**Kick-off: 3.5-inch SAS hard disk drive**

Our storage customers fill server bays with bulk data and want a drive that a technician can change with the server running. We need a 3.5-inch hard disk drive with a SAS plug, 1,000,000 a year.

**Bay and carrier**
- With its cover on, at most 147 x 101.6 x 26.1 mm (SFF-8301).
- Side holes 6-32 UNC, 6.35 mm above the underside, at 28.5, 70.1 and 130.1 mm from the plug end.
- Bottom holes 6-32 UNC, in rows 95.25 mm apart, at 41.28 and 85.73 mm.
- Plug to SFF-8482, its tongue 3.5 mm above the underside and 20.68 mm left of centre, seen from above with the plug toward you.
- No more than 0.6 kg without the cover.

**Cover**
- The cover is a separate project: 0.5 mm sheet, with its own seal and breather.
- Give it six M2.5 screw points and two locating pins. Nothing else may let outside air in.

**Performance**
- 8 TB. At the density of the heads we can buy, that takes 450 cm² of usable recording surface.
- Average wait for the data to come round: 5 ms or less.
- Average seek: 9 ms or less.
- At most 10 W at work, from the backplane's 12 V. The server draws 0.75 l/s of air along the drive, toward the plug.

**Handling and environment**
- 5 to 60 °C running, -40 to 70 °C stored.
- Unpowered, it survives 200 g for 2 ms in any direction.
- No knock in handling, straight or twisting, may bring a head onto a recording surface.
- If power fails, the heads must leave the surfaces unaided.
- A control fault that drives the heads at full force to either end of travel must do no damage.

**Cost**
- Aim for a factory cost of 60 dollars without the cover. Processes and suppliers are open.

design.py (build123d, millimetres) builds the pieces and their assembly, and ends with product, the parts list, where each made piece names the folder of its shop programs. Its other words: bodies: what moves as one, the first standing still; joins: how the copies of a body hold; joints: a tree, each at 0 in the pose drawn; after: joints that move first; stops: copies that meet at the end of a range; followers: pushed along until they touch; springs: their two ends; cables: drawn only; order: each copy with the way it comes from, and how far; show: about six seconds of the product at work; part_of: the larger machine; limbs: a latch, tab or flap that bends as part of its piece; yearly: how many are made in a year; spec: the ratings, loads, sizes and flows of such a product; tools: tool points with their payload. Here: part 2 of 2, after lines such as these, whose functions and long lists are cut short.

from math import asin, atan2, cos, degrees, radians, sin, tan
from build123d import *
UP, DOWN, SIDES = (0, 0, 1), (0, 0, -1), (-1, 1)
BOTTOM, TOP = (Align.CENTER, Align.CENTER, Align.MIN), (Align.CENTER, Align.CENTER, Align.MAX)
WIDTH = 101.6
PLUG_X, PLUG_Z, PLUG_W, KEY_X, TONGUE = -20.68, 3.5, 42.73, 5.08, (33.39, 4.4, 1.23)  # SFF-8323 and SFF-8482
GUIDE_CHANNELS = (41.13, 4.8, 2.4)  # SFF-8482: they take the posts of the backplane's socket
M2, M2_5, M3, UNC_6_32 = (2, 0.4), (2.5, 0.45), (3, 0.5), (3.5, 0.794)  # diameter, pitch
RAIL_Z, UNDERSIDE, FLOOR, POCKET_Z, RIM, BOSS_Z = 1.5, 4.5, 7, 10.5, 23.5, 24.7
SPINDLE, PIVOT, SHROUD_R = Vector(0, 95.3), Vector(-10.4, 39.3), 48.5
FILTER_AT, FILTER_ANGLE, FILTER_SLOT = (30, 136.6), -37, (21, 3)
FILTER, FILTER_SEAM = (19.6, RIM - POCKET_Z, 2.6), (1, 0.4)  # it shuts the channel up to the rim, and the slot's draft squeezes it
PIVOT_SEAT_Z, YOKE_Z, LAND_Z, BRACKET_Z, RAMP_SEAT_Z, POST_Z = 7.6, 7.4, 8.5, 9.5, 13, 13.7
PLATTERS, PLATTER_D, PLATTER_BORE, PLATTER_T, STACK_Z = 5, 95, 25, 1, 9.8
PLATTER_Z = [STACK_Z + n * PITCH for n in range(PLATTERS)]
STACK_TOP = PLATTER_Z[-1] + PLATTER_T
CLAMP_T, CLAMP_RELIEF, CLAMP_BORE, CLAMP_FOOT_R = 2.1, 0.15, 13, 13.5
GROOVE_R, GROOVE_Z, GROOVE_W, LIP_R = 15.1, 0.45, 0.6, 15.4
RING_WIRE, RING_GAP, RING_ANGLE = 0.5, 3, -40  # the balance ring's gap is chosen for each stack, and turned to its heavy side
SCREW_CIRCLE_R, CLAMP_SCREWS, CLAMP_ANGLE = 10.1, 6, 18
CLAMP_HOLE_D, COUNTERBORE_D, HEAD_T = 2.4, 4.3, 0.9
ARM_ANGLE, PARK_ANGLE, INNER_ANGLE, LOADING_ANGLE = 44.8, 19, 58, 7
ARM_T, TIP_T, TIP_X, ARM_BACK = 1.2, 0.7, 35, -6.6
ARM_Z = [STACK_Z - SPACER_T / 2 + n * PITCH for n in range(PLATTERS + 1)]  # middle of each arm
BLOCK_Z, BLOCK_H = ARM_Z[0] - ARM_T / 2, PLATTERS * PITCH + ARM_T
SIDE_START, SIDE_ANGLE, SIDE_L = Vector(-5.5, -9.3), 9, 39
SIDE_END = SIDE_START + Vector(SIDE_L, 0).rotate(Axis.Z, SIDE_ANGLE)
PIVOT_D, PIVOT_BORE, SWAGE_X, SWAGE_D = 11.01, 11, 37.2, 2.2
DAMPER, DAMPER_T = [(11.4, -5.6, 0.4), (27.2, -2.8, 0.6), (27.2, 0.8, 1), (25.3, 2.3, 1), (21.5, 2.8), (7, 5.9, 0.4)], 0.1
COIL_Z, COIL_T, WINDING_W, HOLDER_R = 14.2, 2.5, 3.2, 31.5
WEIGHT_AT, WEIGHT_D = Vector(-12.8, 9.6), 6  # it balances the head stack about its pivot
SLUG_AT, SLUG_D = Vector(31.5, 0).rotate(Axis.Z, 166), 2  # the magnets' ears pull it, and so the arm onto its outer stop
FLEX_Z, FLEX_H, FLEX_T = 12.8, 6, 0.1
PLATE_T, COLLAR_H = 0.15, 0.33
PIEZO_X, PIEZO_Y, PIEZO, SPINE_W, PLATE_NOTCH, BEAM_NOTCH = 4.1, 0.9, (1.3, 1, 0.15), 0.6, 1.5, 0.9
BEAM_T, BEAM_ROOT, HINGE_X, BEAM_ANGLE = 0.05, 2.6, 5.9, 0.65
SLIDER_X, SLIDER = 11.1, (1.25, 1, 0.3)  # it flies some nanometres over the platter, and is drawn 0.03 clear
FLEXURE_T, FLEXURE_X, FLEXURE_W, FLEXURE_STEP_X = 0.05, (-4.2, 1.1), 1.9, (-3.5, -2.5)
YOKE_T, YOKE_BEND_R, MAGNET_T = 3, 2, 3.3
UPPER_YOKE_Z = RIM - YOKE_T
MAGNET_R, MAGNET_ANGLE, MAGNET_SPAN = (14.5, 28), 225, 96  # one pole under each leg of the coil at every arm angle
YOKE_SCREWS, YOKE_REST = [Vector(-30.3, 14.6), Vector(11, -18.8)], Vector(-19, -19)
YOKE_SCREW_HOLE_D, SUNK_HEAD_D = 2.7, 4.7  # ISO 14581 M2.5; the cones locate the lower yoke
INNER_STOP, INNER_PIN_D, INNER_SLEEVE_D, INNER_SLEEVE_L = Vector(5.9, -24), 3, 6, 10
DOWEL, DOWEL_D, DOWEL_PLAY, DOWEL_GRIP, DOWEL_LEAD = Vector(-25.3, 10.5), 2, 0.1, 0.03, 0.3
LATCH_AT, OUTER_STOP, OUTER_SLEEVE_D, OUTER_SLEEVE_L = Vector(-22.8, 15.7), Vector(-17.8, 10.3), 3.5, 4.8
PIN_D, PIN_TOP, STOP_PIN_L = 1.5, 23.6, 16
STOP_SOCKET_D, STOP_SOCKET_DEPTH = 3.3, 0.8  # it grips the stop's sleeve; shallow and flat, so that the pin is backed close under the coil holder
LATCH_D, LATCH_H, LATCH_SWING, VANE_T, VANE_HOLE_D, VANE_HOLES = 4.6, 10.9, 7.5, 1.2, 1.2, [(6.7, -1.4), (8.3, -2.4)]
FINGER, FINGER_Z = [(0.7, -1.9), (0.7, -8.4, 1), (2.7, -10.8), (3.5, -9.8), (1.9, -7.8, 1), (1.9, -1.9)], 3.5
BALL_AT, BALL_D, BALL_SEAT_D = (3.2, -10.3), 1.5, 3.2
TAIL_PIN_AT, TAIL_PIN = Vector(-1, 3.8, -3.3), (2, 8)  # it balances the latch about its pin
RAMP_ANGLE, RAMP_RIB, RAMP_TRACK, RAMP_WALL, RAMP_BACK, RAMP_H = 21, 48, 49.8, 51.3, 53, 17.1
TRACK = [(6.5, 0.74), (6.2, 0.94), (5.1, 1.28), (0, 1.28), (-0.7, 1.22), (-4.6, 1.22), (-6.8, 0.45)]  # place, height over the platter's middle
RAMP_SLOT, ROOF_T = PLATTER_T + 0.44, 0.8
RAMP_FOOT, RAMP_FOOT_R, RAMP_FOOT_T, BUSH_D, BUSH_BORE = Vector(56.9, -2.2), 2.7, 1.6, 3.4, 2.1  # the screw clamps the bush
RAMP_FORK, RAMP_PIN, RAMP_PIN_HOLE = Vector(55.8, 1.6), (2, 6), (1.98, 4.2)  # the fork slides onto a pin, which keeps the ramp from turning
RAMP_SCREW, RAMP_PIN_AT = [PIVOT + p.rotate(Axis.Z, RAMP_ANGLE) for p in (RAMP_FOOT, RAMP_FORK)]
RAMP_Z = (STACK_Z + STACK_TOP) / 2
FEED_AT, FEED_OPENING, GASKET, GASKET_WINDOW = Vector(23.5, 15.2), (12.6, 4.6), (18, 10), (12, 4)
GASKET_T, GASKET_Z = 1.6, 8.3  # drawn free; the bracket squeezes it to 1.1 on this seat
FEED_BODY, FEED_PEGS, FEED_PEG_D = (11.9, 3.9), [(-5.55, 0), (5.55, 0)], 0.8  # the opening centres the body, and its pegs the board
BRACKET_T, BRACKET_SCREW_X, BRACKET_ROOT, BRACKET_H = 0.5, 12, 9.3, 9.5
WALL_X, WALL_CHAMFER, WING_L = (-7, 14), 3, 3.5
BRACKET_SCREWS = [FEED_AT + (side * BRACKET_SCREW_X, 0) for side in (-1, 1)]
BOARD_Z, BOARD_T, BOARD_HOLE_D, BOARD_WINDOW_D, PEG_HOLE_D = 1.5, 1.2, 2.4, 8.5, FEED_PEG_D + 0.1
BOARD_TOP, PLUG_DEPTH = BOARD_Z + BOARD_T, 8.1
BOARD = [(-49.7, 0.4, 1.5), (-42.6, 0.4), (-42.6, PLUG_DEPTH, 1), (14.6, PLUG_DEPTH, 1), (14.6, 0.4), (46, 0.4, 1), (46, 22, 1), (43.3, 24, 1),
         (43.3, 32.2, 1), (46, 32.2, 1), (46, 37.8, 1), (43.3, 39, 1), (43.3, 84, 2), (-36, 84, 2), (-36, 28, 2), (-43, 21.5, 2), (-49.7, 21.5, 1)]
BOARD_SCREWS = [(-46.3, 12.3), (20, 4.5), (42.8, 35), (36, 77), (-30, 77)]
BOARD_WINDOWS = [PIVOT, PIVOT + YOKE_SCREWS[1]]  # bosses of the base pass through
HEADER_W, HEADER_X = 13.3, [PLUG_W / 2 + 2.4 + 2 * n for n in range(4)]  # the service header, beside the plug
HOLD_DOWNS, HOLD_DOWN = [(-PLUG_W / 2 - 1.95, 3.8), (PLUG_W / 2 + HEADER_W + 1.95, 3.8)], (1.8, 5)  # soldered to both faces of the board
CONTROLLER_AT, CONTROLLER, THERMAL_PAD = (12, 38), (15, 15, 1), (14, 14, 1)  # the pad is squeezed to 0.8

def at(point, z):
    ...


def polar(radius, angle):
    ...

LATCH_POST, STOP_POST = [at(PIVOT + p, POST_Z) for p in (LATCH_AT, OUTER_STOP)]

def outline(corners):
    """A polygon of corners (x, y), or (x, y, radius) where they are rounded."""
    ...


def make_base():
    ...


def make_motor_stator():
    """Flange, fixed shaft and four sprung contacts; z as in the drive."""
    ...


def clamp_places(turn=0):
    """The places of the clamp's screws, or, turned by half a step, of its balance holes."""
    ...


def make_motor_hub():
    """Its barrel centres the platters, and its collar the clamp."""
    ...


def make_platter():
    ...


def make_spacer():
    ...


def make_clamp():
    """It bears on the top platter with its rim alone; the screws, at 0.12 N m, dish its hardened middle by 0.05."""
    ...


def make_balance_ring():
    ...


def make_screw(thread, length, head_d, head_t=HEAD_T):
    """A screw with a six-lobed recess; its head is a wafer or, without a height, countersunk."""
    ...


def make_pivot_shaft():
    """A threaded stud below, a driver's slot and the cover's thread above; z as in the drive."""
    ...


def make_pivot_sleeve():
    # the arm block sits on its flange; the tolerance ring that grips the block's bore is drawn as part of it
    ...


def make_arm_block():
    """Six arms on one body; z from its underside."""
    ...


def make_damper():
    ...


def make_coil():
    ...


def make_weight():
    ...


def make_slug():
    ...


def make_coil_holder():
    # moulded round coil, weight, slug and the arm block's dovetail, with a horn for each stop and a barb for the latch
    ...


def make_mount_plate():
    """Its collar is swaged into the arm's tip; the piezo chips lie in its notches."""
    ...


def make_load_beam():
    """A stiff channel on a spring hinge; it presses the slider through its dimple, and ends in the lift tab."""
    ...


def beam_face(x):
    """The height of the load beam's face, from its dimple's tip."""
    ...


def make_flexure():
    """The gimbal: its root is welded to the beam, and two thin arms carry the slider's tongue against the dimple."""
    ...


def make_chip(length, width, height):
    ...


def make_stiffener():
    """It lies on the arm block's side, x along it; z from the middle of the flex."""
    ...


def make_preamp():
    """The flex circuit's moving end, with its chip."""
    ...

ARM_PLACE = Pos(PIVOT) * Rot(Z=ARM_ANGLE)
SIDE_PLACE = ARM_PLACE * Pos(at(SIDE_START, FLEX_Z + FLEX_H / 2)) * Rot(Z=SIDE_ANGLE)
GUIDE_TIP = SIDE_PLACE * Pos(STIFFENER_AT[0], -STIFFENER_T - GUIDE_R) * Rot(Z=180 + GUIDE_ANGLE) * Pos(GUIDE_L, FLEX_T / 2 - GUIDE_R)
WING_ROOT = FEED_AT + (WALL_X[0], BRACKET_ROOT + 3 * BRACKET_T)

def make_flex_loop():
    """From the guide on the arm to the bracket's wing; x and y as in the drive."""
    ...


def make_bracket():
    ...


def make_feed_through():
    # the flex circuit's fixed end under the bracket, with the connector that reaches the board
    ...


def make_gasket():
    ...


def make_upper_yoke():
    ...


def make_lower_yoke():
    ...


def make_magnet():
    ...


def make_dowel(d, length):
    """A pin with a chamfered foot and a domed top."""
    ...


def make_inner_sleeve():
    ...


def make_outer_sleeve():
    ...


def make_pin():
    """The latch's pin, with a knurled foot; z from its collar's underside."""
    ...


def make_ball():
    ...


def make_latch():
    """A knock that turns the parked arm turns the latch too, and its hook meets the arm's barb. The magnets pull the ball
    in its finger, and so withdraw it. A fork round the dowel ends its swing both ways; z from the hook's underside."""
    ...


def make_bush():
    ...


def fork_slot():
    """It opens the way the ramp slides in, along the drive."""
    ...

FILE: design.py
def make_ramp():
    """A wedge round each platter's edge lifts two tabs and keeps them in its detent; a rib keeps their sliders apart."""
    levels = [z + PLATTER_T / 2 - RAMP_Z for z in PLATTER_Z]
    (start, _), (end, _) = TRACK[0], TRACK[-1]
    with BuildPart() as ramp:
        with Locations((RAMP_WALL, end, -RAMP_H / 2)):
            Box(RAMP_BACK - RAMP_WALL, start - end, RAMP_H, align=Align.MIN)
        with BuildSketch(Plane.YZ.offset(RAMP_WALL)):
            with Locations(*[(0, z) for z in levels]):
                Polygon(*TRACK, *[(y, -z) for y, z in reversed(TRACK)], align=None)
            with GridLocations(0, RAMP_H - ROOF_T, 1, 2), Locations((-1.2, 0)):
                Rectangle(3.6, ROOF_T)  # roofs over the outer tabs
        extrude(amount=RAMP_TRACK - RAMP_WALL, dir=(1, 0, 0))
        with Locations(*[((RAMP_RIB + RAMP_TRACK) / 2, -1.2, z) for z in levels]):
            Box(RAMP_TRACK - RAMP_RIB, 8, 0.9)
        with Locations(*[at((SPINDLE - PIVOT).rotate(Axis.Z, -RAMP_ANGLE), z) for z in levels]):
            Cylinder(PLATTER_D / 2 + 0.4, RAMP_SLOT, mode=Mode.SUBTRACT)
        # the rib at its end, two gripping ribs on top, and the foot
        with Locations((RAMP_BACK, end, -RAMP_H / 2)):
            Box(0.6, 1.2, RAMP_H, align=Align.MIN)
        with Locations((RAMP_BACK - 0.6, 2.6, RAMP_H / 2), (RAMP_BACK - 0.6, 4.2, RAMP_H / 2)):
            Box(1.2, 0.5, 0.2, align=BOTTOM)
        with BuildSketch(Plane.XY.offset(RAMP_SEAT_Z - RAMP_Z)):
            tines, edge = RAMP_FORK + (2.3, 0.7), RAMP_FOOT.Y - RAMP_FOOT_R
            add(outline([(RAMP_BACK, edge), (RAMP_FOOT.X, edge), (tines.X, RAMP_FOOT.Y), (tines.X, tines.Y), (RAMP_BACK, tines.Y)]))
            add(fork_slot(), mode=Mode.SUBTRACT)
            with Locations(RAMP_FOOT):
                Circle(RAMP_FOOT_R)
                Circle(BUSH_D / 2, mode=Mode.SUBTRACT)
        extrude(amount=RAMP_FOOT_T)
    return ramp.part


def make_filter():
    """A pillow with a welded seam all round."""
    (length, height, t), (seam, seam_t) = FILTER, FILTER_SEAM
    with BuildPart() as pad:
        with BuildSketch():
            RectangleRounded(length, height, 0.5)
        extrude(amount=seam_t / 2, both=True)
        with BuildSketch():
            RectangleRounded(length - 2 * seam, height - 2 * seam, 1.5)
        extrude(amount=t / 2, both=True, taper=35)
    return pad.part


def make_board():
    with BuildPart() as board:
        with BuildSketch():
            add(outline(BOARD))
            with Locations(*BOARD_SCREWS):
                Circle(BOARD_HOLE_D / 2, mode=Mode.SUBTRACT)
            with Locations(*BOARD_WINDOWS):
                Circle(BOARD_WINDOW_D / 2, mode=Mode.SUBTRACT)
            with Locations(*[FEED_AT + p for p in FEED_PEGS]):
                Circle(PEG_HOLE_D / 2, mode=Mode.SUBTRACT)
        extrude(amount=BOARD_T)
    return board.part

def make_plug():
    """SFF-8482 plug with guide channels, solder tails and a service header; origin at the front, on the tongue's middle."""
    front = (Align.CENTER, Align.MIN, Align.CENTER)
    with BuildPart() as plug:
        with Locations((HEADER_W / 2, 4.8, 0)):
            Box(PLUG_W + HEADER_W, 1.6, 5, align=front)
        with Locations((HEADER_W / 2, 6.4, -0.9)):
            Box(PLUG_W + HEADER_W - 1.3, PLUG_DEPTH - 6.4, 3.2, align=front)
        with Locations(*[(x, 0, 0) for x in (1.2 - PLUG_W / 2, PLUG_W / 2 - 1.2, PLUG_W / 2 + HEADER_W - 1.2)]):
            Box(2.4, 4.8, 5, align=front)
        Box(*GUIDE_CHANNELS, align=front, mode=Mode.SUBTRACT)
        chamfer(plug.edges().group_by(Axis.Y)[0], 0.3)
        with Locations((0, 0.4, 0)):
            Box(*TONGUE, align=front)
        with Locations((KEY_X, 0.4, 0.5)):
            Box(5, TONGUE[1], 2.2, align=front)  # the key, with the second port
        with Locations(*[(x, 0.4, 0) for x in HEADER_X]):
            Box(0.5, 4.4, 0.5, align=front)
        # metal hold-downs that straddle the board at both ends, and the tails
        for (x, y), side in zip(HOLD_DOWNS, SIDES):
            with Locations(*[(x - side * 0.6, y, z - PLUG_Z) for z in (BOARD_Z - 0.2, BOARD_TOP + 0.2)]):
                Box(HOLD_DOWN[0] + 1.2, HOLD_DOWN[1], 0.4)
        with Locations(*[(x, PLUG_DEPTH, BOARD_TOP - PLUG_Z + 0.1) for x in HEADER_X]):
            Box(0.5, 2.4, 0.2, align=front)
        with Locations((0, PLUG_DEPTH, BOARD_TOP - PLUG_Z + 0.1)):
            Box(TONGUE[0], 2.4, 0.2, align=front)
        with Locations((KEY_X, PLUG_DEPTH, BOARD_Z - PLUG_Z - 0.1)):
            Box(5.4, 2.4, 0.2, align=front)
    return plug.part


# Each head: its arm's tip face, turned so that z points at the platter
HEADS = [ARM_PLACE * Pos(SWAGE_X, 0, ARM_Z[(n + 1) // 2] + (-1) ** n * TIP_T / 2) * Rot(X=180 * (n % 2)) for n in range(2 * PLATTERS)]
CLAMP_PLACE, LATCH_PLACE = Pos(SPINDLE) * Rot(Z=CLAMP_ANGLE), Pos(at(PIVOT + LATCH_AT, COIL_Z))
BALL_PLACE = Pos(at(BALL_AT, FINGER_Z + VANE_T / 2))
DIMPLE_TIP = Pos(SLIDER_X, 0, PLATE_T + BEAM_T - beam_face(HINGE_X - SLIDER_X))

if __name__ == "__main__":
    platter, spacer, damper, magnet, flexure = make_platter(), make_spacer(), make_damper(), make_magnet(), make_flexure()
    mount_plate, load_beam, slider, piezo = make_mount_plate(), make_load_beam(), make_chip(*SLIDER), make_chip(*PIEZO)
    clamp_screw, black_screw, yoke_screw = make_screw(M2, 5, 4), make_screw(M2, 4, 5.2), make_screw(M2_5, 6, SUNK_HEAD_D, 0)
    assembly = Compound(children=[
        Location() * make_base(),  # Base-1
        Pos(SPINDLE) * make_motor_stator(),  # Motor stator-1
        CLAMP_PLACE * make_motor_hub(),  # Motor hub-1
        *[Pos(at(SPINDLE, z)) * platter for z in PLATTER_Z],  # Platter
        *[Pos(at(SPINDLE, z + PLATTER_T)) * spacer for z in PLATTER_Z[:-1]],  # Spacer
        CLAMP_PLACE * Pos(Z=STACK_TOP) * make_clamp(),  # Disk clamp-1
        *[CLAMP_PLACE * Pos(Z=STACK_TOP + CLAMP_T - HEAD_T) * place * clamp_screw for place in clamp_places()],  # Clamp screw
        Pos(at(SPINDLE, STACK_TOP + GROOVE_Z + RING_WIRE / 2)) * Rot(Z=RING_ANGLE + RING_GAP / 2) * make_balance_ring(),  # Balance ring-1
        Pos(PIVOT) * make_pivot_shaft(),  # Pivot shaft-1
        Pos(PIVOT) * make_pivot_sleeve(),  # Pivot sleeve-1
        ARM_PLACE * Pos(Z=BLOCK_Z) * make_arm_block(),  # Arm block-1
        *[ARM_PLACE * Pos(Z=z) * damper for z in (BLOCK_Z - DAMPER_T, BLOCK_Z + BLOCK_H)],  # Arm damper
        ARM_PLACE * Pos(Z=COIL_Z) * make_coil(),  # Voice coil-1
        ARM_PLACE * Pos(at(WEIGHT_AT, COIL_Z)) * make_weight(),  # Balance weight-1
        ARM_PLACE * Pos(at(SLUG_AT, COIL_Z)) * make_slug(),  # Park slug-1
        ARM_PLACE * Pos(Z=COIL_Z) * make_coil_holder(),  # Coil holder-1
        *[head * mount_plate for head in HEADS],  # Mount plate
        *[head * Pos(Z=PLATE_T) * load_beam for head in HEADS],  # Load beam
        *[head * DIMPLE_TIP * flexure for head in HEADS],  # Flexure
        *[head * DIMPLE_TIP * Pos(Z=FLEXURE_T) * slider for head in HEADS],  # Slider
        *[head * Pos(PIEZO_X, y) * piezo for head in HEADS for y in (-PIEZO_Y, PIEZO_Y)],  # Piezo chip
        SIDE_PLACE * make_stiffener(),  # Flex stiffener-1
        SIDE_PLACE * make_preamp(),  # Preamplifier-1
        Pos(Z=FLEX_Z) * make_flex_loop(),  # Flex loop-1
        Pos(at(FEED_AT, BRACKET_Z)) * make_bracket(),  # Flex bracket-1
        Pos(at(FEED_AT, BRACKET_Z)) * make_feed_through(),  # Feed-through-1
        Pos(at(FEED_AT, BRACKET_Z - FLEX_T - GASKET_T)) * make_gasket(),  # Gasket-1
        *[Pos(at(p, BRACKET_Z + BRACKET_T)) * black_screw for p in BRACKET_SCREWS],  # Black screw
        Pos(at(PIVOT, YOKE_Z)) * make_lower_yoke(),  # Lower yoke-1
        *[Pos(at(PIVOT + p, YOKE_Z + YOKE_T)) * yoke_screw for p in YOKE_SCREWS],  # Yoke screw
        Pos(at(PIVOT, UPPER_YOKE_Z)) * make_upper_yoke(),  # Upper yoke-1
        *[Pos(at(PIVOT, z)) * Rot(Z=MAGNET_ANGLE - MAGNET_SPAN / 2) * magnet for z in (YOKE_Z + YOKE_T, UPPER_YOKE_Z - MAGNET_T)],  # Magnet
        Pos(at(PIVOT + INNER_STOP, RIM - 16)) * make_dowel(INNER_PIN_D, 16),  # Stop dowel-1
        Pos(at(PIVOT + DOWEL, RIM - 0.8)) * Rot(X=180) * make_dowel(DOWEL_D, 14),  # Latch dowel-1
        Pos(at(PIVOT + INNER_STOP, UPPER_YOKE_Z - INNER_SLEEVE_L)) * make_inner_sleeve(),  # Inner stop sleeve-1
        Pos(STOP_POST) * Pos(Z=-STOP_SOCKET_DEPTH) * make_outer_sleeve(),  # Outer stop sleeve-1
        Pos(at(STOP_POST, PIN_TOP - STOP_PIN_L)) * make_dowel(PIN_D, STOP_PIN_L),  # Stop pin-1
        Pos(LATCH_POST) * make_pin(),  # Pin-1
        LATCH_PLACE * make_latch(),  # Latch-1
        LATCH_PLACE * BALL_PLACE * make_ball(),  # Bias ball-1
        LATCH_PLACE * Pos(TAIL_PIN_AT) * make_dowel(*TAIL_PIN),  # Tail pin-1
        Pos(at(PIVOT, RAMP_Z)) * Rot(Z=RAMP_ANGLE) * make_ramp(),  # Ramp-1
        Pos(at(RAMP_SCREW, RAMP_SEAT_Z)) * make_bush(),  # Ramp bush-1
        Pos(at(RAMP_PIN_AT, RAMP_SEAT_Z + RAMP_FOOT_T - RAMP_PIN[1])) * make_dowel(*RAMP_PIN),  # Ramp pin-1
        Pos(at(RAMP_SCREW, RAMP_SEAT_Z + RAMP_FOOT_T)) * clamp_screw,  # Clamp screw-7
        Pos(at(FILTER_AT, POCKET_Z)) * Rot(Z=FILTER_ANGLE) * Rot(X=90) * Pos(0, FILTER[1] / 2) * make_filter(),  # Filter-1
        Pos(Z=BOARD_Z) * make_board(),  # Board-1
        Pos(PLUG_X, 0, PLUG_Z) * make_plug(),  # SAS plug-1
        Pos(at(CONTROLLER_AT, BOARD_TOP)) * make_chip(*CONTROLLER),  # Controller-1
        Pos(at(CONTROLLER_AT, BOARD_TOP + CONTROLLER[2])) * make_chip(*THERMAL_PAD),  # Thermal pad-1
        *[Pos(at(p, BOARD_Z)) * Rot(X=180) * black_screw for p in BOARD_SCREWS],  # Black screw
    ])


def copies(piece, *numbers):
    return [f"{piece}-{n}" for n in numbers or (1,)]


def made(folder, material, finish, **more):
    return {"folder": folder, "material": material, "finish": finish, **more}


def bought(name, material, finish, **more):
    return {"bought": name, "material": material, "finish": finish, **more}


def male(thread, top, length):
    return [{"male": True, "d": thread[0], "pitch": thread[1], "from": [0, 0, top], "to": [0, 0, top - length]}]


def put(names, way=UP, travel=30, **more):
    return {"put": names, "from": way, "travel": travel, **more}


def lead(d, finish, *points):
    """A wire on the head stack, through points (x, y, z, heading) about the pivot."""
    return {"d": d, "finish": finish, "through": [["arm", (ARM_PLACE * Pos(*p)).position, polar(1, ARM_ANGLE + heading) + (0,)] for *p, heading in points]}


def head_track(head, x, y, height):
    """From a point of a suspension, under its plate and along the arm's edge."""
    first, z = [(head * Pos(Z=h)).position.Z for h in (height, PLATE_T + 0.1)]
    return lead(0.15, "stainless steel", (SWAGE_X + x, y, first, 180), (SWAGE_X + 2.6, -0.8, z, 230), (SWAGE_X, -2.1, z, 185),
                (SIDE_END.X, SIDE_END.Y - 0.1, z, 180 + SIDE_ANGLE), (8, -7.8, z, 180 + SIDE_ANGLE))


EACH_HEAD = range(1, 2 * PLATTERS + 1)
MOTOR = "spindle motor 12 V 4 W 7200 rpm, three phases, fluid bearing"
CARTRIDGE = "pivot cartridge 11 x 16, two preloaded ball bearings, tolerance ring, M3 stud with locking patch"
ALONG_ARM = Vector(polar(1, ARM_ANGLE))
PARKED, INNERMOST = PARK_ANGLE - ARM_ANGLE, INNER_ANGLE - ARM_ANGLE


def head_steps(n):
    """A suspension is built aside, brought in between the arms and swaged into its tip."""
    steps = [put(copies("Mount plate", n)), *[put(names, HEADS[n - 1].z_axis.direction * way, 5) for names, way in
             ((copies("Load beam", n), 1), (copies("Flexure", n), 1), (copies("Piezo chip", 2 * n - 1, 2 * n), -1), (copies("Slider", n), 1))]]
    return [{"group": f"head {n}", "steps": steps}, {"put": [f"@head {n}"], "path": [HEADS[n - 1].z_axis.direction * 0.5, ALONG_ARM * 15]}]


product = {
    "name": "3.5-inch SAS hard disk drive",
    "yearly": 1000000,
    "pieces": {
        "Base": made("base", "aluminium A380", "black paint"),
        "Motor stator": bought(MOTOR, "stainless steel 303", "stainless steel", grams=30),
        "Motor hub": bought(MOTOR, "stainless steel 303", "stainless steel", grams=40, threads=[
            {"male": False, "d": M2[0], "pitch": M2[1], "from": at(p.position, STACK_TOP - 0.05), "to": at(p.position, STACK_TOP - 5)}
            for p in clamp_places()]),
        "Platter": bought("magnetic platter 95 x 25 x 1", "aluminium", "chrome", grams=18),
        "Spacer": made("spacer", "aluminium 6061-T6", "aluminium"),
        "Disk clamp": made("disk_clamp", "stainless steel 420", "stainless steel"),
        "Balance ring": made("balance_ring", "stainless spring steel 301", "stainless steel", flexible=True),
        "Clamp screw": bought("wafer-head screw M2x5, Torx T6, with locking patch", "stainless steel", "stainless steel", threads=male(M2, 0, 5)),
        "Black screw": bought("wafer-head screw M2x4, Torx T6, with locking patch", "steel", "blackened steel", threads=male(M2, 0, 4)),
        "Yoke screw": bought("countersunk screw ISO 14581 M2.5x6, Torx T8, with locking patch", "stainless steel", "stainless steel",
                             threads=male(M2_5, -1.1, 4.9)),
        "Pivot shaft": bought(CARTRIDGE, "stainless steel", "stainless steel", grams=4, threads=male(M3, PIVOT_SEAT_Z, 3.8)),
        "Pivot sleeve": bought(CARTRIDGE, "stainless steel", "stainless steel", grams=5),
        "Arm block": made("arm_block", "aluminium 6061-T6", "aluminium"),
        "Arm damper": made("arm_damper", "stainless steel 304", "stainless steel"),
        "Voice coil": bought("self-bonded voice coil 8 ohm, pulsed from 12 V, 1.5 W mean", "copper", "copper", grams=3.5),
        "Balance weight": bought("tungsten disc weight 6 x 2.5, non-magnetic", "tungsten alloy", "steel", grams=1.25),
        "Park slug": bought("cylindrical roller 2 x 2.5, magnetic stainless steel", "stainless steel 420", "stainless steel"),
        "Coil holder": made("coil_holder", "PPS-GF40", "black plastic"),
        "Mount plate": made("mount_plate", "stainless steel 304", "stainless steel"),
        "Load beam": made("load_beam", "stainless spring steel 301", "stainless steel", flexible=True),
        "Flexure": made("flexure", "stainless spring steel 301", "stainless steel", flexible=True),
        "Slider": bought("pico slider with read and write head", "ceramic", "dark grey plastic", grams=0.002),
        "Piezo chip": bought("piezo chip 1.3 x 1 x 0.15", "ceramic", "gold", grams=0.002),
        "Flex stiffener": made("flex_stiffener", "aluminium 5052-H32", "aluminium"),
        # one flex circuit, drawn and fitted as three pieces
        "Preamplifier": bought("preamplifier 5 V 0.4 W, on the moving end of the flex cable", "copper on polyimide", "#8a5a1c plastic", grams=0.2),
        "Flex loop": bought("polyimide flex cable, 20 tracks", "copper on polyimide", "#2a2018 plastic", grams=0.1, flexible=True),
        "Feed-through": bought("20-way compression connector with two pegs, on the fixed end of the flex cable", "copper contacts in LCP", "#3a2a14 plastic",
                               grams=0.8),
        "Flex bracket": made("flex_bracket", "stainless steel 304", "stainless steel"),
        "Gasket": made("gasket", "foam", "black rubber"),  # closed cells
        "Lower yoke": made("lower_yoke", "steel DC01", "nickel"),
        "Upper yoke": made("upper_yoke", "steel DC01", "nickel"),
        "Magnet": bought("NdFeB arc magnet N48 with an ear, two poles, nickel plated", "NdFeB", "nickel", grams=13),
        "Stop dowel": bought("dowel pin DIN 7 3m6x16", "stainless steel", "stainless steel"),
        "Latch dowel": bought("half-length grooved pin ISO 8745 2x14", "stainless steel", "stainless steel"),
        "Inner stop sleeve": made("inner_sleeve", "rubber FKM", "black rubber"),
        "Outer stop sleeve": made("outer_sleeve", "rubber FKM", "grey rubber"),
        "Pin": made("pin", "stainless steel 420", "stainless steel"),
        "Stop pin": bought("hardened dowel pin ISO 8734 1.5x16 C1, martensitic stainless steel", "stainless steel 420", "stainless steel"),
        "Latch": made("latch", "acetal (POM)", "black plastic"),
        "Bias ball": {"bought": "BALL 1.5"},
        "Tail pin": {"bought": "ISO2338 2x8", "material": "stainless steel", "finish": "stainless steel"},
        "Ramp": made("ramp", "acetal (POM)", "#c8872e plastic"),
        "Ramp bush": bought("knurled compression limiter M2, 3.4 x 1.6", "stainless steel 303", "stainless steel"),
        "Ramp pin": {"bought": "ISO2338 2x6", "material": "stainless steel", "finish": "stainless steel"},
        "Filter": bought("disk drive recirculation filter, electret felt between scrims, edge welded", "felt", "black felt", grams=0.1),
        "Board": made("board", "FR4", "#0f5a55 plastic"),
        "SAS plug": bought("SAS plug SFF-8482, 29 contacts, with hold-downs and service header", "LCP", "black plastic", grams=2.5),
        "Controller": bought("drive controller with read channel, BGA 15 x 15, 2.5 W", "epoxy", "black plastic", grams=0.6),
        "Thermal pad": bought("self-adhesive thermal pad 14 x 14 x 1, 3 W/mK", "silicone", "grey rubber", grams=0.6),
    },
    "bodies": {
        "frame": ["Base-1"],
        "stack": ["Motor hub-1", "Disk clamp-1", "Balance ring-1", *copies("Platter", *range(1, PLATTERS + 1)), *copies("Spacer", *range(1, PLATTERS)),
                  *copies("Clamp screw", *range(1, CLAMP_SCREWS + 1))],
        "arm": ["Arm block-1", "Pivot sleeve-1", "Voice coil-1", "Balance weight-1", "Park slug-1", "Coil holder-1", "Flex stiffener-1", "Preamplifier-1",
                *copies("Arm damper", 1, 2), *[f"{piece}-{n}" for piece in ("Mount plate", "Load beam", "Flexure", "Slider") for n in EACH_HEAD],
                *copies("Piezo chip", *range(1, 4 * PLATTERS + 1))],
        "latch": ["Latch-1", "Bias ball-1", "Tail pin-1"],
    },

    "joins": [
        ["Motor stator-1", "Base-1", "glue"], ["Balance ring-1", "Disk clamp-1", "snap"], ["Pivot sleeve-1", "Arm block-1", "press"],
        *[["Coil holder-1", insert, "overmould"] for insert in ("Arm block-1", "Voice coil-1", "Balance weight-1", "Park slug-1")],
        ["Arm damper-1", "Arm block-1", "glue"], ["Arm damper-2", "Arm block-1", "glue"],
        *[[f"Mount plate-{n}", "Arm block-1", "crimp"] for n in EACH_HEAD],  # swaged: a ball spreads each collar in its hole
        *[[f"Load beam-{n}", f"Mount plate-{n}", "weld"] for n in EACH_HEAD],
        *[[f"Flexure-{n}", f"Load beam-{n}", "weld"] for n in EACH_HEAD], *[[f"Slider-{n}", f"Flexure-{n}", "glue"] for n in EACH_HEAD],
        *[[chip, f"Load beam-{n}", "glue"] for n in EACH_HEAD for chip in copies("Piezo chip", 2 * n - 1, 2 * n)],
        ["Flex stiffener-1", "Arm block-1", "glue"], ["Preamplifier-1", "Flex stiffener-1", "glue"],
        ["Flex loop-1", "Flex bracket-1", "glue"], ["Feed-through-1", "Flex bracket-1", "glue"],
        ["Magnet-1", "Lower yoke-1", "glue"], ["Magnet-2", "Upper yoke-1", "glue"],
        ["Upper yoke-1", "Lower yoke-1", "rests"],  # on three legs and two dowels; not its weight but the magnets' 100 N hold it
        ["Stop dowel-1", "Upper yoke-1", "press"], ["Latch dowel-1", "Upper yoke-1", "press"],
        ["Inner stop sleeve-1", "Stop dowel-1", "press"], ["Outer stop sleeve-1", "Stop pin-1", "press"], ["Outer stop sleeve-1", "Base-1", "press"],
        ["Pin-1", "Base-1", "press"], ["Ramp pin-1", "Base-1", "press"], ["Ramp-1", "Ramp bush-1", "overmould"],
        ["Latch-1", "Bias ball-1", "overmould"], ["Latch-1", "Tail pin-1", "overmould"], ["Filter-1", "Base-1", "press"],
        ["SAS plug-1", "Board-1", "solder"], ["Controller-1", "Board-1", "solder"], ["Thermal pad-1", "Controller-1", "glue"],
    ],
    "joints": [
        {"name": "spin", "type": "hinge", "on": "frame", "moves": "stack", "at": at(SPINDLE, STACK_Z), "axis": UP},
        {"name": "seek", "type": "hinge", "on": "frame", "moves": "arm", "at": at(PIVOT, COIL_Z), "axis": UP, "range": [PARKED, INNERMOST]},
        {"name": "latch", "type": "hinge", "on": "frame", "moves": "latch", "at": at(PIVOT + LATCH_AT, COIL_Z), "axis": UP,
         "range": [0, LATCH_SWING], "after": {"seek": PARKED}},
    ],
    "stops": [
        {"joint": "seek", "at": PARKED, "between": ["Coil holder-1", "Outer stop sleeve-1"]},
        {"joint": "seek", "at": INNERMOST, "between": ["Coil holder-1", "Inner stop sleeve-1"]},
        {"joint": "latch", "at": 0, "between": ["Latch-1", "Latch dowel-1"]},
        {"joint": "latch", "at": LATCH_SWING, "between": ["Latch-1", "Latch dowel-1"]},
    ],
    "limbs": [{"name": f"lift {n}", "of": f"Load beam-{n}", "box": [[HINGE_X, -3, -1], [15, 3, 1]], "with": [f"Flexure-{n}", f"Slider-{n}"],
               "range": [0, 3.5], "at": (head * Pos(HINGE_X, 0, PLATE_T + BEAM_T / 2)).position, "axis": head.y_axis.direction}
              for n, head in enumerate(HEADS, 1)],
    "followers": [{"joint": f"lift {n}", "between": [f"Load beam-{n}", "Ramp-1"], "toward": -1} for n in EACH_HEAD],
    # the flex loop is a cable that bends as the arm turns, and returns nothing
    "springs": [{"copy": "Flex loop-1", "from": ["frame", at(WING_ROOT + (-BRACKET_T, WING_L), GUIDE_TIP.position.Z)],
                 "to": ["arm", GUIDE_TIP.position]}],
    "cables": [  # the coil's two leads, and the tracks of sliders and piezo chips, to the preamplifier
        *[lead(0.5, f"{colour} plastic", (x, y, COIL_Z + COIL_T, -20), (ARM_BACK - 0.7, -6, z - 0.8, -80), (-6.2, -9.6, z, -40),
               (-2.5, -9.6, z, SIDE_ANGLE)) for colour, x, y, z in (("green", -12.2, -3.4, 20), ("#b8823c", -10.8, -4.6, 19.4))],
        *[head_track(head, *start) for head in HEADS for start in ((SLIDER_X, 0, 0.4), (PIEZO_X, -PIEZO_Y, 0.1), (PIEZO_X, PIEZO_Y, 0.1))],
    ],
    "order": [
        put(["Base-1"]), put(["Pin-1", "Ramp pin-1"]),  # pressed in before the base is washed
        put(["Motor stator-1", "Motor hub-1"]),
        {"group": "lower yoke", "steps": [put(["Lower yoke-1"]), put(["Magnet-1"])]}, put(["@lower yoke"]), put(copies("Yoke screw", 1, 2)),
        put(["Platter-1"]), *[put([name]) for n in range(1, PLATTERS) for name in (f"Spacer-{n}", f"Platter-{n + 1}")],
        put(["Disk clamp-1"]), put(copies("Clamp screw", *range(1, CLAMP_SCREWS + 1))), put(["Balance ring-1"]),
        {"group": "ramp", "steps": [put(["Ramp bush-1"]), put(["Ramp-1"])]},
        {"put": ["@ramp"], "path": [[0, -3.5, 0], [0, 0, 25]]}, put(["Clamp screw-7"]),
        {"group": "head stack", "steps": [
            put(["Arm block-1"]), put(["Voice coil-1", "Balance weight-1", "Park slug-1"]), put(["Coil holder-1"]),
            put(["Arm damper-1"], DOWN), put(["Arm damper-2"]), *[step for n in EACH_HEAD for step in head_steps(n)],
            put(["Pivot shaft-1", "Pivot sleeve-1"], DOWN),
            put(["Flex stiffener-1"], SIDE_PLACE.y_axis.direction * -1), put(["Preamplifier-1"])]},
        # its stud is screwed down and it is swung onto the ramp; it goes on over the platters only once they spin
        put(["@head stack"], turn={"at": at(PIVOT, 0), "axis": UP, "angle": LOADING_ANGLE - ARM_ANGLE}),
        put(["Gasket-1"]), {"group": "bracket", "steps": [put(["Feed-through-1"]), put(["Flex bracket-1"])]}, put(["@bracket"]),
        put(copies("Black screw", 1, 2)), put(["Flex loop-1"]),
        {"group": "latch", "steps": [put(["Bias ball-1", "Tail pin-1"]), put(["Latch-1"])]}, put(["@latch"]),
        {"group": "outer stop", "steps": [put(["Stop pin-1"]), put(["Outer stop sleeve-1"])]}, put(["@outer stop"]),
        {"group": "upper yoke", "steps": [put(["Upper yoke-1"]), put(["Stop dowel-1", "Latch dowel-1"]), put(["Magnet-2"], DOWN),
                                          put(["Inner stop sleeve-1"], DOWN)]}, put(["@upper yoke"]),
        put(["Filter-1"]),
        {"group": "board", "steps": [put(["Board-1"]), put(["Controller-1"]), put(["SAS plug-1"], (0, -1, 0)), put(["Thermal pad-1"])]},
        put(["@board"], DOWN), put(copies("Black screw", *range(3, 8)), DOWN),
    ],
    "show": [
        {"move": {"spin": 360, "seek": INNERMOST}, "seconds": 1, "steady": True},
        {"move": {"spin": 720, "seek": -12}, "seconds": 1, "steady": True},
        {"move": {"spin": 1080, "seek": 8}, "seconds": 1, "steady": True},
        {"move": {"spin": 1440, "seek": PARKED}, "seconds": 1.2, "steady": True},
        {"move": {"latch": LATCH_SWING, "seek": PARKED + 5.5}, "seconds": 0.4}, {"move": {"latch": 0, "seek": PARKED}, "seconds": 0.4},  # a knock
        {"move": {"spin": 1800, "seek": 0}, "seconds": 1.2},
    ],
    "part_of": "server",
    "spec": {"size": [147, WIDTH, None], "grams": 530, "volts": 12, "watts": 9, "mates": [["Base-1", "drive 3.5"]],
             "swap": {"pull": [0, 1, 0], "grip": "Base-1", "tools": True}, "air": {"in": [0, 1, 0], "watts": 9, "rise": 10, "m_s": 1.5}},
}
